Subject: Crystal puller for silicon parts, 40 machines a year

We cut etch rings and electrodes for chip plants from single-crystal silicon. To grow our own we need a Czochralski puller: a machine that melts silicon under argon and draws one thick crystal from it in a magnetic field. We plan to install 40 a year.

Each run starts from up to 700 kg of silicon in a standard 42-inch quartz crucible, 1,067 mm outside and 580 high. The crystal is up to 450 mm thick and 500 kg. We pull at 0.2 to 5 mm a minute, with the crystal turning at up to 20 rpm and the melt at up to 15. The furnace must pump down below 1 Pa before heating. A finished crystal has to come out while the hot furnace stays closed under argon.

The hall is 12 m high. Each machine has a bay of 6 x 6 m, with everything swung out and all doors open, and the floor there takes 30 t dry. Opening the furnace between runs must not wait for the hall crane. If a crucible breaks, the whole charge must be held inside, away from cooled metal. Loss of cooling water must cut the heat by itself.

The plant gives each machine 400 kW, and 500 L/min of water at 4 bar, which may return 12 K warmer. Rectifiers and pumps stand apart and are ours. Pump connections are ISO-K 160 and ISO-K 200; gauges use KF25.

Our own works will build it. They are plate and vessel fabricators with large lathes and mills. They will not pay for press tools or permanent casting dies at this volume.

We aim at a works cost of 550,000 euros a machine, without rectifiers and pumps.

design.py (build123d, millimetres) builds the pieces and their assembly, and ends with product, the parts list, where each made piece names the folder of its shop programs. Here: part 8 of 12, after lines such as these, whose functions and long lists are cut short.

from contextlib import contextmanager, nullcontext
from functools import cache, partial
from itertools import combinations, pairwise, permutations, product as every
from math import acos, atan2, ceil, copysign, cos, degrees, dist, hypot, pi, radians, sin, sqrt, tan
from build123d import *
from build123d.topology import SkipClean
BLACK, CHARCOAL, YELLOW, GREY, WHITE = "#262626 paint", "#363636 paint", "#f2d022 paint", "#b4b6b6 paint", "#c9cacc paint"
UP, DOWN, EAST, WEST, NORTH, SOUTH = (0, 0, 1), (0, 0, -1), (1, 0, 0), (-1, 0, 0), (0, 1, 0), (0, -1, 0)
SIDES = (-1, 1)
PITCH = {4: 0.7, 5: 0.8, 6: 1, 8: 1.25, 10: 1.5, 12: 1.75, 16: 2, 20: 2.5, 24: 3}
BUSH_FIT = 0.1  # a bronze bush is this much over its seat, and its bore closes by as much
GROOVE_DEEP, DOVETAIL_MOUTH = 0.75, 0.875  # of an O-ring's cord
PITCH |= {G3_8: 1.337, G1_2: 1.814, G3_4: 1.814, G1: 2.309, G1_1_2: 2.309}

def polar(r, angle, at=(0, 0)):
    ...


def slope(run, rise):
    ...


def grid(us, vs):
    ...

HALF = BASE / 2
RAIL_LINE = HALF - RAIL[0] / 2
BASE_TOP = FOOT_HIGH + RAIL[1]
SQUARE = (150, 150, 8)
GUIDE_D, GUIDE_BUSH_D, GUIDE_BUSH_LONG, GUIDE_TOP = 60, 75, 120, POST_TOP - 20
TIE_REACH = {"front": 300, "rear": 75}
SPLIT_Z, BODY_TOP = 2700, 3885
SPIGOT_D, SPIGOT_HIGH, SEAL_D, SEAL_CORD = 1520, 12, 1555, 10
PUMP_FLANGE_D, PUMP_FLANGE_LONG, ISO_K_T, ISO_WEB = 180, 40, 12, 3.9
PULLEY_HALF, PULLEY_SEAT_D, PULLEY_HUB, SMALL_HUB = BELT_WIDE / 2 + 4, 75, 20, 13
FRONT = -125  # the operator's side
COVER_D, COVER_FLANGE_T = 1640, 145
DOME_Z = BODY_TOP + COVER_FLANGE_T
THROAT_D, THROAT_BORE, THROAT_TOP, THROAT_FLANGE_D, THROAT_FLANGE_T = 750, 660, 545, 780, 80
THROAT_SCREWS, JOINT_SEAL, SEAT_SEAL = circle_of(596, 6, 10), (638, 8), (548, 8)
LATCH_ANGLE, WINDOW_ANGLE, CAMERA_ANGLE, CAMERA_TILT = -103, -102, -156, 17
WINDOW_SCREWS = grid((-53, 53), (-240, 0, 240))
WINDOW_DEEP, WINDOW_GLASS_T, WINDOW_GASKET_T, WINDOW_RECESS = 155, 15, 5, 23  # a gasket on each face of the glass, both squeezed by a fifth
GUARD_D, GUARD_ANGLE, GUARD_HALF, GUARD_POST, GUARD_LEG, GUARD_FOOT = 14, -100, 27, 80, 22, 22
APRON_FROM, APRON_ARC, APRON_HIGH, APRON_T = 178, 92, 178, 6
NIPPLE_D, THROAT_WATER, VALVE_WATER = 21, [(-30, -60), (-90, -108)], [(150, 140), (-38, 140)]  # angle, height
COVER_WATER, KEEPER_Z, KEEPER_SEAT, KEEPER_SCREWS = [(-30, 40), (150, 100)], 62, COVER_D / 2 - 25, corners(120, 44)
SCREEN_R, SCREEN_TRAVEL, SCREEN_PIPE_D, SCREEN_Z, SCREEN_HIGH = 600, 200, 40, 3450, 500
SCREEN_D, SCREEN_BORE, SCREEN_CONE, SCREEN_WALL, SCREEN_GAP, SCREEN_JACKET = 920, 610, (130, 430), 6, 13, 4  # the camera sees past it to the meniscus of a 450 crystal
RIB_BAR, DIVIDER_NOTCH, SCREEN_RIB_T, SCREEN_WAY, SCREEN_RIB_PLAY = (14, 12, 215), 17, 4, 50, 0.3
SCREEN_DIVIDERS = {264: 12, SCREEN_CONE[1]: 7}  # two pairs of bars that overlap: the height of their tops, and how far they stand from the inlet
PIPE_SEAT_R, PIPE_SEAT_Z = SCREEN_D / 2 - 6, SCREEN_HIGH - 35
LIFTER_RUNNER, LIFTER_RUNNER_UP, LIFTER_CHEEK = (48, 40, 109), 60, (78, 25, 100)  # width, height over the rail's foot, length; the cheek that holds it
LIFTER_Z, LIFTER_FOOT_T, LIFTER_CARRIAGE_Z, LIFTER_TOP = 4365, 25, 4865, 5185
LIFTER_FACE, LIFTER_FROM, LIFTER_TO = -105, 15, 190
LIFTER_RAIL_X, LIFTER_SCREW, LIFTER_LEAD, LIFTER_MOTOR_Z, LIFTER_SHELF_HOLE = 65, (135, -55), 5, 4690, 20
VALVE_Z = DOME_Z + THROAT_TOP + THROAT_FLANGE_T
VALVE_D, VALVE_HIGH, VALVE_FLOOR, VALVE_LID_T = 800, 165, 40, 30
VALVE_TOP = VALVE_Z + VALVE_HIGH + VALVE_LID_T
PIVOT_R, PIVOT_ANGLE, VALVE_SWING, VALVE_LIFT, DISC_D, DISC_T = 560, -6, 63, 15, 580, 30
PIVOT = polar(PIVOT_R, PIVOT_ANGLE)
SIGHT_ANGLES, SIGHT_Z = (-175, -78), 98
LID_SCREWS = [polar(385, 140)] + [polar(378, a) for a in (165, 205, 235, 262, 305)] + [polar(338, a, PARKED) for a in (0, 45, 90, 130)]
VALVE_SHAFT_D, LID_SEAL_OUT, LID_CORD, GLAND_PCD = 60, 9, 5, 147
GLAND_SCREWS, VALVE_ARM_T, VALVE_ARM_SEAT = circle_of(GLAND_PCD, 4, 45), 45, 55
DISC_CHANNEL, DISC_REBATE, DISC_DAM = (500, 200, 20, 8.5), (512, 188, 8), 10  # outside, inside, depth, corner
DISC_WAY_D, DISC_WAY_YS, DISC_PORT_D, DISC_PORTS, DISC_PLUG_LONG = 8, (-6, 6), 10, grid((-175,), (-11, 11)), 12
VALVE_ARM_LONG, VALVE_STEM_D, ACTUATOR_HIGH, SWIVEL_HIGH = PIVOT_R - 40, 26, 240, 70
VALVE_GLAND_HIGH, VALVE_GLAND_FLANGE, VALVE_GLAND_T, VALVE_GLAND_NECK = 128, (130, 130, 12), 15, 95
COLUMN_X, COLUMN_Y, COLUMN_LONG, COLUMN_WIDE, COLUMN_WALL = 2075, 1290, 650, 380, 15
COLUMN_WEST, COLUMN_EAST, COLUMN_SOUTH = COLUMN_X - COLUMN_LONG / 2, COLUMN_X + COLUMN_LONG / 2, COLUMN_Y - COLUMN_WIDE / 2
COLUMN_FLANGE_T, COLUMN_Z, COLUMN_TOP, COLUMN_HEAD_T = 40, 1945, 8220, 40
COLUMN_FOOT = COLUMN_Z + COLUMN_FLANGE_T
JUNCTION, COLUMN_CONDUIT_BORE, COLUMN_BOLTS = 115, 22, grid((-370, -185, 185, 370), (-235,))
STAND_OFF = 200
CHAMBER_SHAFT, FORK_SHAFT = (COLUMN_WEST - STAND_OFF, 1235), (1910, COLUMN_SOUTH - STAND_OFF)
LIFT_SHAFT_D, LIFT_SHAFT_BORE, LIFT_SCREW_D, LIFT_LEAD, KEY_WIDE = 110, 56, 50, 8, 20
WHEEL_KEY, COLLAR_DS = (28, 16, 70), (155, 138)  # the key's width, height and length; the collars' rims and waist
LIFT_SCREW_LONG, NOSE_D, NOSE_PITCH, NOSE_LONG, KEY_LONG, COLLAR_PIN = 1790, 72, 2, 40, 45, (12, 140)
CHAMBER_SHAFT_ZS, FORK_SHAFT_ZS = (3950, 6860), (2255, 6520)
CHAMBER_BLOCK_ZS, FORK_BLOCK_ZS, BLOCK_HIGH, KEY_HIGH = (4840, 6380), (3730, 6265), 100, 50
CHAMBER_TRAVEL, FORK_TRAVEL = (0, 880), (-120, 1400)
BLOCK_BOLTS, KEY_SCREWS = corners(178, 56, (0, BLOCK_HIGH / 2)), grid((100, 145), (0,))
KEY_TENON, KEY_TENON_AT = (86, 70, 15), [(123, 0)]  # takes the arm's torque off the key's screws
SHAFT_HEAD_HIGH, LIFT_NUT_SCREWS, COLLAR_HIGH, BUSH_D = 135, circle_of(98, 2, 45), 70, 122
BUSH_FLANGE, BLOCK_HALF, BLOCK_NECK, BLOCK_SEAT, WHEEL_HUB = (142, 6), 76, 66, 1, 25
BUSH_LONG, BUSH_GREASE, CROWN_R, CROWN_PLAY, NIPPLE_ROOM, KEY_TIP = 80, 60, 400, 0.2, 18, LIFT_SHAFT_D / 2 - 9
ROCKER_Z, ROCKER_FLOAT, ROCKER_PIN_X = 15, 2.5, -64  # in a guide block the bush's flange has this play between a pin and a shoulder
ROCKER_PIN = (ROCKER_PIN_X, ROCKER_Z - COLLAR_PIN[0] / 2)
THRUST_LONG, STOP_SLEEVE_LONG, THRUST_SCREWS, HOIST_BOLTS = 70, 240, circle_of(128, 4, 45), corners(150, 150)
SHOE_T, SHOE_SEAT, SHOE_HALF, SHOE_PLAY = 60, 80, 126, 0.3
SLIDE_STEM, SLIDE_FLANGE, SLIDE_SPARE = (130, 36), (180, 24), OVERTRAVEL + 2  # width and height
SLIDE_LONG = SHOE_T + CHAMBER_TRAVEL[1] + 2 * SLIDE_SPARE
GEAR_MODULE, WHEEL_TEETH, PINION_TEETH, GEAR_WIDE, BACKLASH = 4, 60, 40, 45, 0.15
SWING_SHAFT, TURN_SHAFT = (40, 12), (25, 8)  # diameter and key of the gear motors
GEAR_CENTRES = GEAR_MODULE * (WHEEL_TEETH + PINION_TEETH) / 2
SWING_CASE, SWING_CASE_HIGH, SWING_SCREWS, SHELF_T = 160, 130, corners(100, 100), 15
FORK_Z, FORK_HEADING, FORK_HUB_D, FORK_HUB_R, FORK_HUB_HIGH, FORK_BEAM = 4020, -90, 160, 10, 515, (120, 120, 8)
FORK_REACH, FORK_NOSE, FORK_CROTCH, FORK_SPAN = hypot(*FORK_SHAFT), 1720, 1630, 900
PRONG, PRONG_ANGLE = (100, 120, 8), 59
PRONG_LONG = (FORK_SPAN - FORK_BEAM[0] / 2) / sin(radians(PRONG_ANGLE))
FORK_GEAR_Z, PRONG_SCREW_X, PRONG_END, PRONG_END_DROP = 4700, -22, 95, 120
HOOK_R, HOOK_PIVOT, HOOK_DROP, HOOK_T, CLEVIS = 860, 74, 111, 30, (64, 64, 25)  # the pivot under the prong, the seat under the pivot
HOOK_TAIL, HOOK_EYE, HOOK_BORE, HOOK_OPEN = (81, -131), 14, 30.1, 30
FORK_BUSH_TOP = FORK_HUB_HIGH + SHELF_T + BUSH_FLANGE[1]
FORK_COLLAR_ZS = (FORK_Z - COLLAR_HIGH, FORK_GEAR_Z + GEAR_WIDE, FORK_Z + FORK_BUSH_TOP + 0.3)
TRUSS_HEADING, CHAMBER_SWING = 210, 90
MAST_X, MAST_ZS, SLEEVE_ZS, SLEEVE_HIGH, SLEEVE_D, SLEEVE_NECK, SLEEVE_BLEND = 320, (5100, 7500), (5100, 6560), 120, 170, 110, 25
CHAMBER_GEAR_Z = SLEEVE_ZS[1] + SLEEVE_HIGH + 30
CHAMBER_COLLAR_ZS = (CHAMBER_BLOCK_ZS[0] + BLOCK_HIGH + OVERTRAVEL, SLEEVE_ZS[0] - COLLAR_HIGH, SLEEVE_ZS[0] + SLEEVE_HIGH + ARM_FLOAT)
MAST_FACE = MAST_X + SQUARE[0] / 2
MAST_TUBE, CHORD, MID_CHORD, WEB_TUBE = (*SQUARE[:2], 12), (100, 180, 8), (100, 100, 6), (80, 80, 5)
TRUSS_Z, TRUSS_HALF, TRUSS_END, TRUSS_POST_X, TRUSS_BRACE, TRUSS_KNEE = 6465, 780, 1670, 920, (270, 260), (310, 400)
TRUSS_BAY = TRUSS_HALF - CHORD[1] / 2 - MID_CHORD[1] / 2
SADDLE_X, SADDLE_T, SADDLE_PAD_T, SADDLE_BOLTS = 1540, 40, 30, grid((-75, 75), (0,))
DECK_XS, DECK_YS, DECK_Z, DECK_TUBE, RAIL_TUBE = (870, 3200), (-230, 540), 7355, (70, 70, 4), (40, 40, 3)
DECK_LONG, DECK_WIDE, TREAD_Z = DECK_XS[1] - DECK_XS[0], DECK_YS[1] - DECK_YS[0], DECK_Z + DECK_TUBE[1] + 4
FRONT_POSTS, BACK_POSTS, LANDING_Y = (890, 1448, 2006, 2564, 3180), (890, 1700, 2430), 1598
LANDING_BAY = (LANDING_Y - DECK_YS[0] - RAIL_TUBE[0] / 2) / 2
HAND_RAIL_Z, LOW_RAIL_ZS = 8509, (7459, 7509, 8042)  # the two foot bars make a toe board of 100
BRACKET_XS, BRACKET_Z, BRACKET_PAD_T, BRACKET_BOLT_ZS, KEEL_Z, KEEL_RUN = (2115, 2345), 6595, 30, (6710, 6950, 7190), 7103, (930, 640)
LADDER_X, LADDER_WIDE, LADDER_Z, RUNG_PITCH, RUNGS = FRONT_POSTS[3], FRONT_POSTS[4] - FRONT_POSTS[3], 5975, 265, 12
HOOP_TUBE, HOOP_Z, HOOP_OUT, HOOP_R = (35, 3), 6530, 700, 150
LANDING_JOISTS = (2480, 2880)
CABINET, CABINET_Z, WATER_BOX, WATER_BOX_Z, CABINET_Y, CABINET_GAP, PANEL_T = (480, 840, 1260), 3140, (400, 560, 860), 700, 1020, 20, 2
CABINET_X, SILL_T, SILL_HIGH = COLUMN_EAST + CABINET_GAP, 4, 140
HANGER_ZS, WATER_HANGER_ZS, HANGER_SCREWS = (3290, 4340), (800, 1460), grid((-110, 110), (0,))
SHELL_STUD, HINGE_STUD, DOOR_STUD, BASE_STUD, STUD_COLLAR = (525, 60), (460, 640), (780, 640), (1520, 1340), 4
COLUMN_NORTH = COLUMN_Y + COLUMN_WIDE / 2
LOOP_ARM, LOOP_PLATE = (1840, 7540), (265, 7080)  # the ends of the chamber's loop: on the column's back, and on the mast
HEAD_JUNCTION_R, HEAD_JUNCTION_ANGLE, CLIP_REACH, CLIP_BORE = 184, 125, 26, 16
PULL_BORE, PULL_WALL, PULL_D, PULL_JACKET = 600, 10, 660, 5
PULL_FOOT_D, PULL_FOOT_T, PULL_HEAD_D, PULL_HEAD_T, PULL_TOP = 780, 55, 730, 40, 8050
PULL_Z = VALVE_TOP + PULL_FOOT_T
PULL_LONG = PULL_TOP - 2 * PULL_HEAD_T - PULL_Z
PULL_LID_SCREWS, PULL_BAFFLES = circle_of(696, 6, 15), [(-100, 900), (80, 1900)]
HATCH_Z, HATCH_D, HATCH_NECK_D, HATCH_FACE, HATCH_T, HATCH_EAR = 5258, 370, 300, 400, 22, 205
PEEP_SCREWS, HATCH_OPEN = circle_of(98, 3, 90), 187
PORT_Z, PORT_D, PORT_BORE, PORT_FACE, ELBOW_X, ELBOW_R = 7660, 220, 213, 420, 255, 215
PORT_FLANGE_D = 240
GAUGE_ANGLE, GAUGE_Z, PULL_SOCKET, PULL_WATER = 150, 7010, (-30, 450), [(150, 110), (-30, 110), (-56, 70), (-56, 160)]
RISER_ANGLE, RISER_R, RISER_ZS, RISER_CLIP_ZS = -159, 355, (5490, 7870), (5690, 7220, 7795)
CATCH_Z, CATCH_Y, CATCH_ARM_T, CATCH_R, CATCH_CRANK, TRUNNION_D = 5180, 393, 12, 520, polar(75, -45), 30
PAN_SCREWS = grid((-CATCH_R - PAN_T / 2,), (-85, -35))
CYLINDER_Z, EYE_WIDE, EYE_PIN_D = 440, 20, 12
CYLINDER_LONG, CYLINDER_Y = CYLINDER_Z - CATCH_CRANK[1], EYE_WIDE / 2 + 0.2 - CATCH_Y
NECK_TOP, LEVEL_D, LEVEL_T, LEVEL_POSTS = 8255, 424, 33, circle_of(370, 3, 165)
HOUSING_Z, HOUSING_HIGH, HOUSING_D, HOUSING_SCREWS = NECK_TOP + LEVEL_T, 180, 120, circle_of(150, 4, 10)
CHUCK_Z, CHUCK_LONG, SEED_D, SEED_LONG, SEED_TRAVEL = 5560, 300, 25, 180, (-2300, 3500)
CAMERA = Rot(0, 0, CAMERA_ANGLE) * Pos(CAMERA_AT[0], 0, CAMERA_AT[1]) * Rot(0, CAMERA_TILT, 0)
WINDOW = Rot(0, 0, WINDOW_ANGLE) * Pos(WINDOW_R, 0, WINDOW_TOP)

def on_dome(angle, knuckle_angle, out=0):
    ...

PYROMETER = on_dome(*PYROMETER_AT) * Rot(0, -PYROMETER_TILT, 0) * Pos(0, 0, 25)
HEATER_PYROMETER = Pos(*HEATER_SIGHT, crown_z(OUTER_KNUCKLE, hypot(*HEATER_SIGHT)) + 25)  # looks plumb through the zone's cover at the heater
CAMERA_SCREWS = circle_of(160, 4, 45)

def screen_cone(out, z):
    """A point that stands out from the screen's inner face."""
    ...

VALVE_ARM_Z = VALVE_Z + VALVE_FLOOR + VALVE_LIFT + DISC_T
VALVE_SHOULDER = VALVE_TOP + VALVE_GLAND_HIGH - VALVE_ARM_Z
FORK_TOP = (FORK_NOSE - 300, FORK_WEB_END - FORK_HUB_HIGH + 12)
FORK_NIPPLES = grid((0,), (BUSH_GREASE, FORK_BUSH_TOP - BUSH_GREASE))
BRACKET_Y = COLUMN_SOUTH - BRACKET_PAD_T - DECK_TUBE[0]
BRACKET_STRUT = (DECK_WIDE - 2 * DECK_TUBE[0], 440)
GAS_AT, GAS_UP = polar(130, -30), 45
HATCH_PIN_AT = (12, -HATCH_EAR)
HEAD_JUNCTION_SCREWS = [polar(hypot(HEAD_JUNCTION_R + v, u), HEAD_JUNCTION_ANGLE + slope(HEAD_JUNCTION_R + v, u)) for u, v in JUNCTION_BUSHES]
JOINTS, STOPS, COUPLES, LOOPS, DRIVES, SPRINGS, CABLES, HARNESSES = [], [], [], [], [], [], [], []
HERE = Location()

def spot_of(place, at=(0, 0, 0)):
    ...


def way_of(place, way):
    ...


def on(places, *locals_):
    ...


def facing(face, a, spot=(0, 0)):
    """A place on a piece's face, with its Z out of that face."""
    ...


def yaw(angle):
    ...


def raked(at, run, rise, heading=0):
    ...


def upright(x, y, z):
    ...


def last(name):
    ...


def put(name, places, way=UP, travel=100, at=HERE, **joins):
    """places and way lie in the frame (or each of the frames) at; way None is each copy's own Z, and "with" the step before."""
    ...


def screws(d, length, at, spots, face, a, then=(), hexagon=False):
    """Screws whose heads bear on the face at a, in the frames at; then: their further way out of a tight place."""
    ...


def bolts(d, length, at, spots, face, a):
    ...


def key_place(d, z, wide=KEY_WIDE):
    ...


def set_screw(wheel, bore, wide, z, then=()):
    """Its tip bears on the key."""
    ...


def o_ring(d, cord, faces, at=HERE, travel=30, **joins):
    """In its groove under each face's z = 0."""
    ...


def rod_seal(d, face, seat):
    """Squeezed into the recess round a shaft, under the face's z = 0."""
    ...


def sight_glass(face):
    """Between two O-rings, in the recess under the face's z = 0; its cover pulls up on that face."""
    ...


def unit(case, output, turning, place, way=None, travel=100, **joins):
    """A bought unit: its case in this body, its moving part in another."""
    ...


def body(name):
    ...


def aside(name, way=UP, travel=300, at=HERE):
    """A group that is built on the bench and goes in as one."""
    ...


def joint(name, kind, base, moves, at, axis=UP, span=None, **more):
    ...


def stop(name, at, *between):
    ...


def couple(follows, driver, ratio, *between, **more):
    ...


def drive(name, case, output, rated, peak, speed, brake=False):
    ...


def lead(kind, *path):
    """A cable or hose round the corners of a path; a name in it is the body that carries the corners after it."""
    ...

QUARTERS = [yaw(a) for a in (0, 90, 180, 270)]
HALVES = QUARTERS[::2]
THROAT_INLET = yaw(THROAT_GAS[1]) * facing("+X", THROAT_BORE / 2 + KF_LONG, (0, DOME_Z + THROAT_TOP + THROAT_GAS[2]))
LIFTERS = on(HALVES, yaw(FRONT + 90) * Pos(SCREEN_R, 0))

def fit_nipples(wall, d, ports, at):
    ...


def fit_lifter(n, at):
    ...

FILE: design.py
def fit_cover():
    top, lifters = Pos(0, 0, DOME_Z), LIFTERS
    camera, window, throat = top * CAMERA, top * WINDOW, top * Pos(0, 0, THROAT_TOP)
    joint("screen lift", "slide", "frame", "screen", spot_of(lifters[0], (LIFTER_RAIL_X, LIFTER_FACE + 10, LIFTER_CARRIAGE_Z + LIFTER_RUNNER_UP)), UP, (0, SCREEN_TRAVEL))
    o_ring(SEAL_D, SEAL_CORD, Pos(0, 0, BODY_TOP))
    with aside("cover", UP, 600):
        put("Cover flange", Pos(0, 0, BODY_TOP) * yaw(LATCH_ANGLE), rests="Main body flange")
        put("Inner dome", top, weld="Cover flange")
        put("Throat tube", throat, weld="Inner dome")
        put("Outer dome", top, travel=600, weld="Cover flange")
        put("Throat jacket", throat, travel=300, weld="Outer dome")
        put("Throat flange", throat, weld="Throat tube, Throat jacket")
        put("Throat rib", Pos(THROAT_D / 2, 0), EAST, at=[throat * yaw(a) for a in range(0, 360, 60)], weld="Throat jacket")
        put("Screen port", Pos(0, 0, LIFTER_Z), at=lifters, weld="Inner dome, Outer dome")
        put("Camera port", camera, None, weld="Inner dome, Outer dome")
        put("Window neck", window, travel=120, weld="Inner dome, Outer dome")
        put("Window guard", top * yaw(GUARD_ANGLE), weld="Outer dome")
        put("Dome apron", top * yaw(APRON_FROM), (*polar(1, APRON_FROM + APRON_ARC / 2), 0), weld="Cover flange")
        for sight in (PYROMETER, HEATER_PYROMETER):
            put("Small flange", top * sight, None, weld="Inner dome, Outer dome")
            put("Pyrometer", top * sight, None, clamp="Small flange")
        put("Small flange", THROAT_INLET, None, weld="Throat tube, Throat jacket")
        fit_nipples("Throat jacket", THROAT_D, THROAT_WATER, throat)
        put("Guard leg", HERE, tuple(way_of(on_dome(0, GUARD_FOOT), UP)), at=[top * yaw(GUARD_ANGLE + s * GUARD_LEG) for s in SIDES], weld="Outer dome, Window guard")
        for angle, z in COVER_WATER:
            put("Water stub", Pos(COVER_D / 2 - 20, 0, BODY_TOP + z), EAST, at=yaw(angle), weld="Cover flange")
        keeper = yaw(LATCH_ANGLE) * Pos(KEEPER_SEAT, 0, BODY_TOP + KEEPER_Z)
        put("Cover keeper", HERE, EAST, at=keeper)
        screws(10, 35, keeper, KEEPER_SCREWS, "+X", 15)
        put("Window gasket", window * Pos(0, 0, -WINDOW_RECESS))
        put("Window glass", window * Pos(0, 0, (WINDOW_GLASS_T - WINDOW_RECESS) / 2))
        put("Window gasket", window * Pos(0, 0, -WINDOW_GASKET_T))
        with aside("window frame", UP, 120):
            put("Window frame", window)
            put("Window hood", window, weld="Window frame")
        screws(8, 35, window, WINDOW_SCREWS, "+Z", 15)
        sight_glass(camera)
        put("Camera seat", camera, None)
        screws(8, 35, camera, CAMERA_SCREWS, "+Z", 20)
        put("Camera", camera * Pos(0, 0, 20), None)
        screws(6, 16, camera, grid((-42, 42), (0,)), "+Z", 26)
        put("Camera can", camera * Pos(0, 0, 6), None, 220, rests="Camera seat")
        with body("screen"), aside("screen", DOWN, 1100):
            put("Screen", yaw(FRONT + 90) * Pos(0, 0, SCREEN_Z))
            lean, flat = slope(*SCREEN_CONE) - 90, Pos(-RIB_BAR[0] / 2, RIB_BAR[1] / 2)
            for top, angle in SCREEN_DIVIDERS.items():
                divider = Pos(0, screen_cone(SCREEN_WALL, top)[0], SCREEN_Z + top) * Rot(lean, 0, 0) * flat
                put("Throat rib", divider, (0, *polar(1, lean)), at=[yaw(FRONT + s * angle) for s in SIDES], weld="Screen")
            put("Screen jacket", Pos(0, 0, SCREEN_Z), DOWN, SCREEN_HIGH, weld="Screen")
            put("Screen pipe", Pos(0, 0, SCREEN_Z + PIPE_SEAT_Z), EAST, at=lifters, weld="Screen")
        for n, at in enumerate(lifters, 1):
            fit_lifter(n, at)
    stop("screen lift", 0, "Lifter nut-1", "Lifter screw-1")
    stop("screen lift", SCREEN_TRAVEL, "Lifter carriage-1", "Lifter shelf-2")
    drive("screen lift", "Lifter motor-1", "Lifter screw-1", 6000, 12000, 10, True)  # both lifters together, run in step


def fit_valve():
    housing, pivot = Pos(0, 0, VALVE_Z), Pos(*PIVOT, VALVE_TOP) * yaw(FRONT)
    arm = Pos(*PIVOT, VALVE_ARM_Z) * yaw(PIVOT_ANGLE + 180 - VALVE_SWING)
    for seal in (SEAT_SEAL, JOINT_SEAL):
        o_ring(*seal, housing)
    with aside("valve body", UP, 600):
        put("Valve body", housing)
        put("Valve strip", housing, DOWN, weld="Valve body")
        put("Sight port", Pos(VALVE_D / 2, 0, SIGHT_Z), EAST, at=[housing * yaw(a) for a in SIGHT_ANGLES], weld="Valve body")
        fit_nipples("Valve body", VALVE_D, VALVE_WATER, housing)
    screws(16, 50, housing, THROAT_SCREWS, "+Z", 22)
    with body("valve disc"), aside("valve disc"):
        disc = arm * Pos(PIVOT_R, 0, -DISC_T)
        put("Valve arm", arm)
        put("Valve shaft", arm, weld="Valve arm")
        put("Arm plug", [Pos(VALVE_ARM_LONG - DISC_PLUG_LONG, y, VALVE_ARM_T / 2) for y in DISC_WAY_YS], EAST, at=arm, weld="Valve arm")
        with aside("cooled disc", DOWN):
            put("Valve disc", disc, weld="Valve arm")
            put("Disc cover", disc * Pos(0, 0, DISC_T - DISC_REBATE[2]), weld="Valve disc, Valve arm")
        o_ring(*SEAT_SEAL, facing("-Z", 0), disc, snap="Valve disc")
    put("Lid seal", housing * Pos(0, 0, VALVE_HIGH - GROOVE_DEEP * LID_CORD / 2), travel=400)
    put("Valve lid", Pos(0, 0, VALVE_TOP), travel=400)
    screws(10, 35, HERE, LID_SCREWS, "+Z", VALVE_TOP - 11)
    o_ring(105, 5, pivot, travel=430)
    actuator = pivot * Pos(0, 0, VALVE_GLAND_HIGH)
    with aside("valve gland", UP, 430):
        put("Valve gland", pivot)
        put("Guide bush", actuator * Pos(0, 0, -GUIDE_BUSH_LONG), travel=150, press="Valve gland")
        rod_seal(VALVE_SHAFT_D, pivot * facing("-Z", 0), "Valve gland")
    screws(10, 35, pivot, GLAND_SCREWS, "+Z", VALVE_GLAND_T)
    put("Valve actuator", actuator, travel=300)
    with body("valve piston"):
        put("Valve piston", actuator * Pos(0, 0, 10 + VALVE_LIFT), "with")
    with body("valve disc"):
        put("Valve hub", actuator * Pos(0, 0, 10 + VALVE_LIFT), "with", clamp="Valve shaft")
    screws(10, 35, actuator, GLAND_SCREWS, "-Z", -VALVE_GLAND_T)
    with body("valve disc"):
        put("Water swivel", arm * Pos(0, 0, VALVE_SHOULDER + ACTUATOR_HIGH + VALVE_LIFT + 5), clamp="Valve shaft")
    o_ring(*JOINT_SEAL, Pos(0, 0, VALVE_TOP), snap="Valve lid")
    joint("valve lift", "slide", "frame", "valve piston", spot_of(actuator, (0, 0, 70)), UP, (-VALVE_LIFT, 0), after={"valve swing": VALVE_SWING})
    joint("valve swing", "hinge", "valve piston", "valve disc", spot_of(actuator, (0, 0, 60)), UP, (0, VALVE_SWING))
    for at in (-VALVE_LIFT, 0):
        stop("valve lift", at, "Valve piston-1", "Valve actuator-1")
    drive("valve lift", "Valve actuator-1", "Valve piston-1", 3300, 3300, 20)
    drive("valve swing", "Valve piston-1", "Valve hub-1", 50, 50, 20)


def fit_column():
    at = lambda z: Pos(COLUMN_X, COLUMN_Y, z)
    with aside("pedestal", EAST, 900):
        put("Column flange", at(BASE_TOP), weld="Long cross member")
        put("Pedestal channel", at(BASE_TOP + COLUMN_FLANGE_T), weld="Column flange")
        put("Pedestal back", at(BASE_TOP + COLUMN_FLANGE_T) * Pos(0, COLUMN_WIDE / 2), NORTH, weld="Column flange, Pedestal channel")
        put("Column flange", at(COLUMN_Z) * Rot(180, 0, 0), weld="Pedestal channel, Pedestal back")
    put("Long tie arm", Pos(HALF, RAIL_LINE, COLUMN_Z - 200), NORTH, 200, weld="Portal post, Pedestal channel")
    with aside("column"):
        put("Column flange", at(COLUMN_Z))
        put("Column channel", at(COLUMN_FOOT), weld="Column flange")
        put("Column back", at(COLUMN_FOOT) * Pos(0, COLUMN_WIDE / 2), NORTH, weld="Column flange, Column channel")
        put("Column rib", [Pos(COLUMN_WIDE / 2, y) for y in (-275, -115, 115, 275)], EAST, at=on(at(COLUMN_FOOT), *QUARTERS[1::2]), weld="Column flange, Column channel, Column back")
        put("Column head", at(COLUMN_TOP), weld="Column channel, Column back")
        faces = [Pos(COLUMN_WEST, CHAMBER_SHAFT[1], COLUMN_TOP) * yaw(180), Pos(FORK_SHAFT[0], COLUMN_SOUTH, COLUMN_TOP) * yaw(-90)]
        put("Head gusset", [Pos(0, s * 94) for s in SIDES], EAST, at=faces, weld="Column channel, Column head")
        put("Head slide", Pos(*CHAMBER_SHAFT, CHAMBER_SHAFT_ZS[1] - SHOE_T - SLIDE_SPARE), WEST, weld="Column channel")
        conduit = Pos(COLUMN_WEST - 35, COLUMN_SOUTH - 55, 4480)
        put("Conduit lug", conduit, WEST, weld="Column channel")
        put("Column conduit", conduit, weld="Conduit lug")
        stand_off = Pos(LOOP_ARM[0], COLUMN_NORTH, LOOP_ARM[1]) * yaw(90)  # the chamber's cable loop hangs from it
        put("Long tie arm", stand_off, NORTH, weld="Column back")
        put("Tie cap", stand_off * Pos(TIE_REACH["front"], 0), NORTH, weld="Long tie arm")
    bolts(20, 65, on(at(COLUMN_Z), HERE, Rot(180, 0, 0)), COLUMN_BOLTS, "+Z", COLUMN_FLANGE_T)
    fit_column_fittings()


def fit_swing_motor(name, shelf, z, under):
    """The gear motor stands on or hangs under the shelf, and its pinion walks round the wheel on the lift shaft."""
    motor, mesh = shelf * Pos(GEAR_CENTRES, 0, -SWING_CASE_HIGH if under else SHELF_T), yaw(180 / PINION_TEETH)
    pinion = shelf * Pos(GEAR_CENTRES, 0, z - shelf.position.Z) * mesh
    put("Swing motor", motor, DOWN if under else UP, 150)
    with body(f"{name} pinion"):
        put("Swing motor shaft", motor * mesh, "with")
    screws(10, 35, shelf * Pos(GEAR_CENTRES, 0), SWING_SCREWS, *(("+Z", SHELF_T) if under else ("-Z", 0)))
    with body(f"{name} pinion"):
        put("Swing pinion", pinion)
        set_screw(pinion, *SWING_SHAFT, -SMALL_HUB / 2, [(150, 0, 0)])
    return pinion

def fit_lift(name, at, shaft_zs, block_zs, collar_zs, shelf, gear_z, travel, swing, fit_arm):
    """Blocks on the column, the arm in line with them, the shaft up through both, then the screw from above; +X of at points to the column."""
    lift, screw, shaft, top = f"{name} lift", f"{name} screw", f"{name.capitalize()} shaft", at * Pos(0, 0, COLUMN_TOP)
    blocks, head = [at * Pos(0, 0, z) for z in block_zs], at * Pos(0, 0, shaft_zs[1])
    with aside(lift, WEST, 1500, at):
        with body(name):
            fit_arm()
            pinion = fit_swing_motor(name, shelf, gear_z, name == "chamber")
        put("Guide block", HERE, EAST, 300, blocks)
        put("Shaft bush", Pos(0, 0, ROCKER_Z) * yaw(90), [(0, 0, -BLOCK_HIGH - 2), (400, 0, 0)], at=blocks)
        put("Dowel pin", facing("+Y", -COLLAR_PIN[1] / 2, ROCKER_PIN), NORTH, 160, blocks, press="Guide block")
        put("Grease nipple", facing("+Y", (BUSH_D + BUSH_FIT) / 2, (0, ROCKER_Z + BUSH_GREASE)), None, 30, blocks)
        with body(lift):
            wheel = at * (facing("-Z", gear_z + GEAR_WIDE) if name == "chamber" else Pos(0, 0, gear_z))
            with aside(f"{name} wheel", WEST, 300, shelf):
                put("Swing wheel", wheel)
                put("Wheel key", key_place(LIFT_SHAFT_D, WHEEL_KEY[2] / 2 - WHEEL_HUB, WHEEL_KEY[0]), DOWN, at=wheel)
            put("Shaft collar", [Pos(0, 0, z) for z in collar_zs], EAST, 400, at)
            put(shaft, head, DOWN, shaft_zs[1] - shaft_zs[0])
            set_screw(wheel, LIFT_SHAFT_D, WHEEL_KEY[0], -WHEEL_HUB / 2, [(150, 0, 0)])
            pins = [facing("+Y", -COLLAR_PIN[1] / 2, (0, z + COLLAR_HIGH / 2)) for z in collar_zs]
            put("Dowel pin", pins, NORTH, 160, at, press=f"{shaft}, Shaft collar")
        put("Guide key", HERE, [(0, 0, -KEY_TENON[2] - 2), (300, 0, 0)], at=blocks[1])
        screws(10, 60, blocks[1], KEY_SCREWS, "-Z", 21 - KEY_HIGH, [(0, 0, -21), (600, 0, 0)])
    screws(16, 50, blocks, BLOCK_BOLTS, "-X", STAND_OFF - 30)
    with body(lift):
        if name == "chamber":
            put("Head shoe", head, [(0, 0, SLIDE_LONG), (-900, 0, 0)])
        with aside(f"{name} shaft head", [(0, 0, 700), (-900, 0, 0)], at=at):
            put("Shaft head", head)
            put("Lift nut", head * Pos(0, 0, SHAFT_HEAD_HIGH))
            screws(8, 35, head, LIFT_NUT_SCREWS, "+Z", SHAFT_HEAD_HIGH + 11)
            put("Nut cap", head * Pos(0, 0, SHAFT_HEAD_HIGH))
    with aside(f"{name} thrust housing", [(0, 0, -20), (-500, 0, 0)], at=at):
        put("Thrust housing", top)
        put("Thrust cup", top * Pos(0, 0, -44), press="Thrust housing")
        with body(screw):
            put("Thrust cone", top * Pos(0, 0, -44), "with")
    for u, v in THRUST_SCREWS:
        screws(12, 35, top, [(u, v)], "-Z", -18, [(0, copysign(75, v) - v, -20), (-700, 0, 0)])
    if name == "chamber":
        put("Stop sleeve", top * Pos(0, 0, -THRUST_LONG), [(0, 0, -35), (-500, 0, 0)], press="Thrust housing")
    unit("Hoist motor", "Lift screw", screw, Pos(spot_of(top, (0, 0, COLUMN_HEAD_T))), UP, 1900, press="Thrust cone")
    screws(12, 60, top, HOIST_BOLTS, "-Z", 0, [(0, 0, -35), (-700, 0, 0)])
    joint(lift, "slide", "frame", lift, spot_of(blocks[1], (0, 0, BLOCK_HIGH / 2)), UP, travel)
    joint(screw, "hinge", "frame", screw, spot_of(top, (0, 0, -34)))
    joint(f"{name} swing", "hinge", lift, name, spot_of(shelf, (0, 0, -50)), UP, (-swing[0], 0), after=swing[1])
    joint(f"{name} pinion", "hinge", name, f"{name} pinion", spot_of(pinion, (0, 0, -60)))
    couple(screw, lift, -360 / LIFT_LEAD, last("Lift screw"), last("Lift nut"), unit=True)
    couple(f"{name} pinion", f"{name} swing", WHEEL_TEETH / PINION_TEETH, last("Swing pinion"), last("Swing wheel"))
    drive(lift, last("Hoist motor"), last("Lift screw"), 60000, 110000, 9.4, True)
    drive(f"{name} swing", last("Swing motor"), last("Swing motor shaft"), 1350, 2000, 13, True)  # the fork's bushes ask 1270 under 2000 kg


FORK = Pos(*FORK_SHAFT, FORK_Z) * yaw(FORK_HEADING)
FORK_SWING = round(FORK_HEADING + 180 - slope(*FORK_SHAFT), 1)
CHAMBER_ASIDE = {"chamber lift": 650, "chamber swing": -CHAMBER_SWING}


def fit_hook(name, pivot):
    put("Hook clevis", pivot, DOWN, weld="Fork prong")
    with body(name):
        put("Body hook", pivot, DOWN)
    put("Sheave pin", yaw(90), SOUTH, at=pivot, press="Hook clevis")  # the same pin as the rope's sheave has
    joint(name, "hinge", "fork", name, spot_of(pivot), way_of(pivot, SOUTH), (0, HOOK_OPEN), holds_by="hand")
    stop(name, 0, last("Body hook"), last("Hook clevis"))


def fit_fork_arm():
    mid, w = FORK_BEAM[1] / 2, FORK_BEAM[0] / 2
    put("Fork hub", FORK)
    put("Fork beam", Pos(FORK_HUB_D / 2, 0, mid), EAST, at=FORK, weld="Fork hub")
    put("Fork web", FORK, weld="Fork hub, Fork beam")
    put("Fork nose", Pos(FORK_NOSE, 0), EAST, at=FORK, weld="Fork beam, Fork web")
    put("Fork flange", FORK * raked((300, 0, FORK_HUB_HIGH - 12), *FORK_TOP), weld="Fork web")
    put("Swing shelf", FORK * Pos(0, 0, FORK_HUB_HIGH), weld="Fork hub, Fork web")
    for s in SIDES:
        prong = FORK * Pos(FORK_CROTCH, s * w, mid) * yaw(s * PRONG_ANGLE)
        put("Fork prong", Rot(90 + 90 * s, 0, 0), EAST, at=prong, weld="Fork beam")
        put("Prong gusset", FORK * Pos(0, s * w, FORK_BEAM[1] - 24) * Rot(90 - 90 * s, 0, 0), weld="Fork beam, Fork prong")
        put("Prong end", Pos(PRONG_LONG, 0), EAST, at=prong)
        screws(8, 35, prong, [(PRONG_LONG + PRONG_SCREW_X, 0)], "-Y" if s > 0 else "+Y", -s * PRONG[0] / 2)
        fit_hook("left hook" if s > 0 else "right hook", FORK * Pos(FORK_REACH, s * HOOK_R, -HOOK_PIVOT) * yaw(s * 90))
    put("Swivel hook", FORK * Pos(FORK_NOSE - 50, 0), DOWN, weld="Fork beam")
    put("Fork feeler", FORK * Pos(580, 0), DOWN, weld="Fork beam")
    put("Shaft bush", HERE, DOWN, 150, on(FORK, HERE, facing("-Z", FORK_BUSH_TOP)), press="Fork hub")
    put("Grease nipple", [facing("+Y", FORK_HUB_D / 2, at) for at in FORK_NIPPLES], None, 20, FORK)


def fit_fork():
    swing = (FORK_SWING, {**CHAMBER_ASIDE, "fork lift": FORK_TRAVEL[1]})  # it swings in high; with cover and shield off it sinks until the hooks fall in under the lugs
    fit_lift("fork", Pos(*FORK_SHAFT) * yaw(90), FORK_SHAFT_ZS, FORK_BLOCK_ZS, FORK_COLLAR_ZS, FORK * Pos(0, 0, FORK_HUB_HIGH), FORK_GEAR_Z, FORK_TRAVEL, swing, fit_fork_arm)
    stop("fork lift", FORK_TRAVEL[0], "Shaft collar-1", "Guide block-1")
    stop("fork lift", FORK_TRAVEL[1], "Shaft collar-2", "Guide key-1")


TRUSS = Pos(*CHAMBER_SHAFT) * yaw(TRUSS_HEADING)
TRUSS_SHELF = Pos(*CHAMBER_SHAFT, SLEEVE_ZS[1] + SLEEVE_HIGH) * yaw(-90)
SADDLES = [TRUSS * Pos(SADDLE_X, 0, TRUSS_Z + s * TRUSS_HALF + CHORD[1] / 2) for s in SIDES]


def fit_truss_arm():
    put("Arm mast", TRUSS * upright(MAST_X, 0, MAST_ZS[0]))
    put("Rail cap", TRUSS * upright(MAST_X, 0, MAST_ZS[1]), weld="Arm mast")
    put("Rail cap", Pos(LOOP_PLATE[0], -SQUARE[1], LOOP_PLATE[1]), SOUTH, at=TRUSS, weld="Arm mast")  # the same plate takes the cable loop's end
    put("Arm sleeve", [Pos(0, 0, z) for z in SLEEVE_ZS], WEST, at=TRUSS, weld="Arm mast")
    put("Swing shelf", TRUSS_SHELF, weld="Arm sleeve")
    put("Arm chord", [Pos(MAST_FACE, 0, TRUSS_Z + s * TRUSS_HALF) for s in SIDES], EAST, at=TRUSS, weld="Arm mast")
    put("Arm middle chord", Pos(MAST_FACE, 0, TRUSS_Z), EAST, at=TRUSS, weld="Arm mast")
    put("Arm knee", raked((MAST_FACE, 0, TRUSS_Z - TRUSS_HALF - CHORD[1] / 2 - TRUSS_KNEE[1]), *TRUSS_KNEE), NORTH, 200, TRUSS, weld="Arm mast, Arm chord")
    for s in SIDES:
        bay = TRUSS * Pos(TRUSS_POST_X, 0, TRUSS_Z + s * (MID_CHORD[1] + TRUSS_BAY) / 2)
        put("Arm post", upright(0, 0, -TRUSS_BAY / 2), NORTH, 200, bay, weld="Arm chord, Arm middle chord")
        brace = raked((-WEB_TUBE[0] / 2 - TRUSS_BRACE[0], 0, -TRUSS_BAY / 2), *TRUSS_BRACE)
        put("Arm brace", on(on(HALVES, HERE, Rot(180, 0, 0)), brace), NORTH, 200, bay, weld="Arm post, Arm chord, Arm middle chord")
    put("Arm web", Pos(MAST_FACE, 0, TRUSS_Z - (MID_CHORD[1] + TRUSS_BAY) / 2), NORTH, 200, TRUSS, weld="Arm mast")
    put("Saddle pad", SADDLES, weld="Arm chord")
    put("Shaft bush", [TRUSS * Pos(0, 0, z) for z in SLEEVE_ZS], DOWN, 120, press="Arm sleeve")
    put("Grease nipple", [facing("-X", -SLEEVE_D / 2, (0, z + BUSH_GREASE)) for z in SLEEVE_ZS], None, 20, TRUSS)


def fit_truss():
    swing = (CHAMBER_SWING, {"chamber lift": CHAMBER_ASIDE["chamber lift"]})
    fit_lift("chamber", Pos(*CHAMBER_SHAFT), CHAMBER_SHAFT_ZS, CHAMBER_BLOCK_ZS, CHAMBER_COLLAR_ZS, TRUSS_SHELF, CHAMBER_GEAR_Z, CHAMBER_TRAVEL, swing, fit_truss_arm)
    fit_switches(SWITCHES["chamber"][1:])
    stop("chamber lift", CHAMBER_TRAVEL[0], "Pull foot flange-1", "Valve lid-1")
    stop("chamber lift", CHAMBER_TRAVEL[1], last("Nut cap"), "Stop sleeve-1")


def fit_platform():
    (x0, x1), (y0, y1), t, r = DECK_XS, DECK_YS, DECK_TUBE[0], RAIL_TUBE[0] / 2
    z, keel_ys = DECK_Z + t / 2, (y0 + t / 2, y1 - t / 2)
    with aside("platform", SOUTH, 1500):
        put("Deck rail", [Pos(x0 + t / 2, y0 + t / 2, z), Pos(x1 - t / 2, y1 - t / 2, z) * yaw(180)])
        put("Deck end", [Pos(x1 - t / 2, y0 + t / 2, z) * yaw(90), Pos(x0 + t / 2, y1 - t / 2, z) * yaw(-90)], weld="Deck rail")
        put("Deck joist", [Pos(x, y0 + t, z) * yaw(90) for x in (FRONT_POSTS[1], *BRACKET_XS)], weld="Deck rail")
        put("Landing beam", Pos(x1 - t / 2, y1, TREAD_Z - t / 2) * yaw(90), weld="Deck rail")
        put("Keel post", [upright(x, keel_ys[0], KEEL_Z - 45) for x in BRACKET_XS], DOWN, weld="Deck rail")
        put("Bracket upright", [upright(x, keel_ys[1], BRACKET_Z) for x in BRACKET_XS], DOWN, weld="Deck rail")
        for name, x, run, heading in zip(("Long keel brace", "Short keel brace"), (BRACKET_XS[0] - t / 2, BRACKET_XS[1] + t / 2), KEEL_RUN, (180, 0)):
            put(name, [raked((x, y, KEEL_Z), run, DECK_Z - KEEL_Z, heading) for y in keel_ys], DOWN, weld="Deck rail, Keel post, Bracket upright")
        put("Bracket strut", [raked((x, y1 - t, BRACKET_Z + 55), *BRACKET_STRUT, -90) for x in BRACKET_XS], DOWN, weld="Keel post, Bracket upright")
        put("Bracket beam", [Pos(x, y1, up) * yaw(90) for up in (DECK_Z - t / 2, BRACKET_Z + t / 2) for x in BRACKET_XS], NORTH, weld="Bracket upright")
        put("Bracket upright", [upright(x, BRACKET_Y + t / 2, BRACKET_Z) for x in BRACKET_XS], NORTH, weld="Bracket beam")
        spacers = grid((*keel_ys, BRACKET_Y + t / 2), (KEEL_Z,)) + grid((keel_ys[1], BRACKET_Y + t / 2), (BRACKET_Z + t / 2,))
        put("Bracket spacer", [Pos(BRACKET_XS[0] + t / 2, *at) for at in spacers], DOWN, 600, weld="Keel post, Bracket upright")
        put("Bracket pad", [Pos(x, COLUMN_SOUTH, BRACKET_Z) for x in BRACKET_XS], NORTH, weld="Bracket upright")
        put("Bracket beam", [Pos(x, y1, z) * yaw(90) for x in LANDING_JOISTS], NORTH, weld="Deck rail")
        put("Tread plate", Pos(x0, y0, TREAD_Z), weld="Deck rail, Deck end, Deck joist, Bracket beam")
        put("Railing post", [upright(*at, TREAD_Z) for at in grid(FRONT_POSTS, (y0 + r,)) + grid(BACK_POSTS, (y1 - r,))], weld="Tread plate")
        put("Railing post", [upright(x1 - r, LANDING_Y - k * LANDING_BAY, TREAD_Z) for k in (0, 1)], weld="Landing beam")
        for up in LOW_RAIL_ZS:
            put("Front bar", [Pos(x + r, y0 + r, up) for x in FRONT_POSTS[:3]], weld="Railing post")
            put("Ladder rung", Pos(FRONT_POSTS[3] + r, y0 + r, up), weld="Railing post")  # the same tube fills the last bay
            put("Back bar", Pos(BACK_POSTS[0] + r, y1 - r, up), weld="Railing post")
            put("Side bar", [Pos(BACK_POSTS[1] + r, y1 - r, up), Pos(x0 + r, y0 + 2 * r, up) * yaw(90)], weld="Railing post")
            put("Landing bar", [Pos(x1 - r, y0 + 2 * r + k * LANDING_BAY, up) * yaw(90) for k in (0, 1)], weld="Railing post")
        before = "Railing post"
        for name, x, y, heading in (("Back", BACK_POSTS[-1] + r, y1 - r, 180), ("End", x0 + r, y1 - r, -90), ("Front", x0 + r, y0 + r, 0), ("Landing", x1 - r, y0 + r, 90)):
            put(f"{name} hand rail", Pos(x, y, HAND_RAIL_Z) * yaw(heading), weld=before)
            before = f"Railing post, {name} hand rail"
        put("Ladder rung", Pos(LADDER_X + r, LANDING_Y, HAND_RAIL_Z), weld="Landing hand rail")
        put("Front bar", [Pos(BACK_POSTS[-1], y1, up) * yaw(90) for up in LOW_RAIL_ZS], NORTH, weld="Railing post")  # they shut the landing's side
        put("Front bar", Pos(BACK_POSTS[-1], y1, HAND_RAIL_Z) * yaw(90), NORTH, weld="Back hand rail")  # its hand rail, which passes over the hoist motor
    screws(16, 50, HERE, grid(BRACKET_XS, BRACKET_BOLT_ZS), "-Y", COLUMN_SOUTH - BRACKET_PAD_T - DECK_TUBE[2], [(0, -150, 0), (1200, 0, 0)])
    rungs = [LADDER_Z + 40 + k * RUNG_PITCH for k in range(RUNGS)]
    with aside("ladder", UP, 3200):
        put("Ladder stile", [upright(LADDER_X, COLUMN_Y + s * LADDER_WIDE / 2, LADDER_Z) for s in SIDES], weld="Ladder rung")
        put("Ladder rung", [Pos(LADDER_X, COLUMN_Y - LADDER_WIDE / 2 + r, up) * yaw(90) for up in rungs], EAST, weld="Ladder stile")
    put("Bracket spacer", [Pos(COLUMN_EAST, COLUMN_Y + s * 100, rungs[k] + over * (RAIL_TUBE[1] + t) / 2) for k, over in ((0, 1), (8, -1)) for s in SIDES], EAST, 300, weld="Column channel, Ladder rung")
    put("Ladder hoop", Pos(LADDER_X + r, COLUMN_Y, HOOP_Z), EAST, weld="Ladder stile")
    for up in (LOW_RAIL_ZS[-1], HAND_RAIL_Z - 2 * r):  # two chains with snap hooks bar the way from the deck to the ladder
        lead((8, YELLOW), (BACK_POSTS[-1] + r, y1 - r, up), (x1 - 2 * r, LANDING_Y - LANDING_BAY, up))


def fit_cabinet(name, size, z, hanger_zs, fit_inside):
    at, (deep, wide, high) = Pos(CABINET_X, CABINET_Y, z), size
    hangers, door = [Pos(COLUMN_EAST, COLUMN_Y, up) for up in hanger_zs], f"{name.lower()} door"
    hinges = [at * Pos(deep + 12, wide + 10, up) for up in (250, high - 150)]
    with aside(name.lower(), EAST, 600):
        put(f"{name} shell", at)
        put(f"{name} end", [at * Pos(0, 0, up) for up in (0, high - PANEL_T)], EAST, 600, weld=f"{name} shell")
        put("Cabinet hanger", hangers, WEST, weld=f"{name} shell")
        if name == "Cabinet":
            put("Cabinet sill", at * Pos(deep, 0), EAST, weld="Cabinet shell, Cabinet end")
            put("Earth stud", [facing("+X", PANEL_T, SHELL_STUD), facing("-Y", wide - PANEL_T, HINGE_STUD)], None, 30, at, weld="Cabinet shell")
        for hinge in hinges:
            put("Hinge pin leaf", hinge, NORTH, weld=f"{name} shell")
            with body(door):
                put("Hinge door leaf", hinge, "with")
    fit_inside(hangers)
    joint(door, "hinge", "frame", door, spot_of(hinges[0], (0, 0, 20)), UP, (0, 110), holds_by="hand")  # shut, the lock's cam holds it


def fit_door(name, size, z):
    at, (deep, _, high) = Pos(CABINET_X, CABINET_Y, z), size
    with body(f"{name.lower()} door"):
        with aside("studded door", EAST, 100) if name == "Cabinet" else nullcontext():
            put(f"{name} door", at * Pos(deep, 0), EAST, weld="Hinge door leaf")
            if name == "Cabinet":
                put("Earth stud", at * facing("-X", deep + 22 - PANEL_T, DOOR_STUD), None, 30, weld="Cabinet door")
        put("Door lock", at * Pos(deep + 22, 45, (high + (120 if name == "Cabinet" else 0)) / 2), EAST, snap=f"{name} door")


def fit_doors():
    fit_door("Cabinet", CABINET, CABINET_Z)
    fit_door("Water box", WATER_BOX, WATER_BOX_Z)


def fit_cabinets():
    fit_cabinet("Cabinet", CABINET, CABINET_Z, HANGER_ZS, fit_switchgear)
    fit_cabinet("Water box", WATER_BOX, WATER_BOX_Z, WATER_HANGER_ZS, fit_services)


def fit_pull_chamber():
    hatch, port, riser = yaw(FRONT) * Pos(HATCH_FACE, 0, HATCH_Z), yaw(180) * Pos(PORT_FACE, 0, PORT_Z), yaw(RISER_ANGLE)
    gauge, elbow, top = yaw(GAUGE_ANGLE) * Pos(PULL_BORE / 2 + 72, 0, GAUGE_Z), port * Pos(ISO_WEB, 0), Pos(0, 0, PULL_TOP)
    with body("chamber"):
        with aside("pull chamber", [(0, 0, 30), (250, 0, 0), (0, 0, 3500)], at=TRUSS):
            put("Pull foot flange", Pos(0, 0, VALVE_TOP))
            put("Pull tube", Pos(0, 0, PULL_Z), weld="Pull foot flange")
            put("Pull baffle", [yaw(angle) * Pos(0, 0, PULL_Z + up) for angle, up in PULL_BAFFLES], travel=PULL_LONG, weld="Pull tube")
            put("Pull jacket", Pos(0, 0, PULL_Z), travel=PULL_LONG + 20, weld="Pull foot flange")
            put("Pull head flange", top * Pos(0, 0, -PULL_HEAD_T), weld="Pull tube, Pull jacket")
            put("Chamber saddle", Pos(0, 0, SADDLE_PAD_T), (-0.8, -0.6, 0), at=SADDLES, weld="Pull jacket")
            put("Hatch neck", Pos(-HATCH_FACE, 0), EAST, 200, hatch, weld="Pull tube, Pull jacket")
            put("Hatch flange", HERE, EAST, at=hatch, weld="Hatch neck")
            put("Port neck", Pos(-PORT_FACE, 0), EAST, 200, port, weld="Pull tube, Pull jacket")
            put("Port flange", facing("+X", 0), None, at=port, weld="Port neck")
            put("Small flange", facing("+X", 0), None, at=gauge, weld="Pull tube, Pull jacket")
            put("Water socket", Pos(PULL_D / 2, 0, PULL_Z + PULL_SOCKET[1]), EAST, at=yaw(PULL_SOCKET[0]), weld="Pull jacket")
            fit_nipples("Pull jacket", PULL_D, PULL_WATER, Pos(0, 0, PULL_Z))
            put("Water riser", Pos(0, 0, RISER_ZS[1]), EAST, at=riser, weld="Pull jacket")
            put("Riser clip", [Pos(0, 0, z) for z in RISER_CLIP_ZS], EAST, at=riser, weld="Pull jacket, Water riser")
        bolts(20, 65, SADDLES, SADDLE_BOLTS, "+Z", SADDLE_PAD_T + SADDLE_T)
        put("Vacuum gauge", HERE, EAST, at=gauge, clamp="Small flange")
        put("Port ring", facing("+X", 0), None, at=port)
        with aside("port elbow", EAST, 200, port):
            put("Port elbow", elbow)
            put("Port flange", [facing("-X", 0), facing("+Y", ELBOW_R, (ELBOW_X, 0))], None, at=elbow, weld="Port elbow")
        put("Port claw", Pos(PORT_FLANGE_D / 2, 0), EAST, at=on(port * facing("+X", ISO_WEB / 2), *QUARTERS), clamp="Port flange")
        o_ring(316, 6, facing("+X", 0), hatch)
        with body("hatch"):
            put("Hatch door", HERE, EAST, at=hatch)
            sight_glass(hatch * facing("+X", HATCH_T))
            put("Peep ring", Pos(HATCH_T, 0), EAST, at=hatch)
            screws(6, 16, hatch, PEEP_SCREWS, "+X", HATCH_T + 7)
        put("Dowel pin", hatch * Pos(*HATCH_PIN_AT, -COLLAR_PIN[1] / 2), travel=150, press="Hatch flange")
        with body("hatch knob"):
            put("Hatch knob", facing("+X", HATCH_T, (HATCH_EAR, 0)), None, at=hatch)
        with body("seed"), aside("seed chuck", UP, PULL_LONG):
            put("Seed chuck", Pos(0, 0, CHUCK_Z))
            with aside("seed holder", DOWN, 100):
                put("Seed holder", Pos(0, 0, CHUCK_Z))
                put("Seed", Pos(0, 0, CHUCK_Z), travel=SEED_LONG + 40, rests="Seed holder")
        o_ring(*JOINT_SEAL, top * Pos(0, 0, -PULL_HEAD_T))
        with aside("pull lid"):
            put("Pull lid", top)
            put("Neck bellows", top, weld="Pull lid")
            put("Small flange", top * Pos(*GAS_AT, GAS_UP), weld="Pull lid")
            put("Level post", [top * Pos(*at) for at in LEVEL_POSTS], weld="Pull lid")
            put("Flange nut", [facing("-Z", NECK_TOP, at) for at in LEVEL_POSTS])
            put("Level plate", Pos(0, 0, NECK_TOP), weld="Neck bellows")
            put("Flange nut", [Pos(*at, HOUSING_Z) for at in LEVEL_POSTS])
            put("Junction box", Pos(HEAD_JUNCTION_R, 0, NECK_TOP - JUNCTION / 2) * yaw(-90), EAST, 300, yaw(HEAD_JUNCTION_ANGLE))
            screws(6, 16, HERE, HEAD_JUNCTION_SCREWS, "+Z", NECK_TOP + 7, [(0, 0, 30)])
        screws(12, 35, top, PULL_LID_SCREWS, "+Z", -22)
    joint("hatch knob", "screw", "chamber", "hatch knob", spot_of(hatch, (0, HATCH_EAR, 0)), way_of(hatch, EAST), (0, 9000), pitch=PITCH[12], comes_out=True)
    joint("hatch", "hinge", "chamber", "hatch", spot_of(hatch, (*HATCH_PIN_AT, 0)), DOWN, (0, HATCH_OPEN), holds_by="hand", after={"hatch knob": 9000})
    stop("hatch", HATCH_OPEN, "Hatch door-1", "Hatch flange-1")


def fit_catch_pan():
    at = yaw(FRONT) * Pos(0, 0, CATCH_Z)
    eyes, about = [at * Pos(CATCH_CRANK[0], CYLINDER_Y, z) for z in (CYLINDER_Z, CATCH_CRANK[1])], way_of(at, SOUTH)
    with body("chamber"):
        put("Pan trunnion", HERE, [(0, 10, 0), (0, 0, 80), (0, 120, 0), (0, 0, 400)], at=on(at, *HALVES), weld="Pull jacket")
        put("Cylinder bracket", Pos(0, 0, CYLINDER_Z), SOUTH, at=at, weld="Pull jacket")
    with body("catch pan"):
        put("Catch pan", Pos(-CATCH_R, 0), WEST, 300, at)
        for face, s in (("-Y", -1), ("+Y", 1)):
            put("Pan arm", Pos(0, s * (CATCH_Y + CATCH_ARM_T / 2)), [(0, s * (CATCH_ARM_T + 0.5), 0), (0, 0, 200), (1000, 0, 0)], at=at)
            screws(8, 35, at, PAN_SCREWS, face, s * (CATCH_Y + CATCH_ARM_T))
    with body("pan cylinder"):
        put("Pan cylinder", HERE, EAST, 400, eyes[0])
    with body("pan rod"):
        put("Pan cylinder rod", eyes[1], "with")
    for eye, owner in zip(eyes, ("chamber", "catch pan")):
        with body(owner):
            put("Eye pin", Pos(0, -CATCH_Y - CYLINDER_Y), [(0, 34, 0), (400, 0, 0)], at=eye)
    joint("catch pan", "hinge", "chamber", "catch pan", spot_of(at, (0, -CATCH_Y - CATCH_ARM_T / 2, 0)), about, (0, 90), after={"chamber lift": CHAMBER_ASIDE["chamber lift"]})
    joint("pan cylinder", "hinge", "chamber", "pan cylinder", spot_of(eyes[0]), about)
    joint("pan rod", "slide", "pan cylinder", "pan rod", spot_of(eyes[0], (0, 0, -320)))
    LOOPS.append({"between": ["pan rod", "catch pan"], "at": spot_of(eyes[1]), "axis": about})
    drive("catch pan", "Pan cylinder-1", "Pan cylinder rod-1", 56, 56, 30, True)
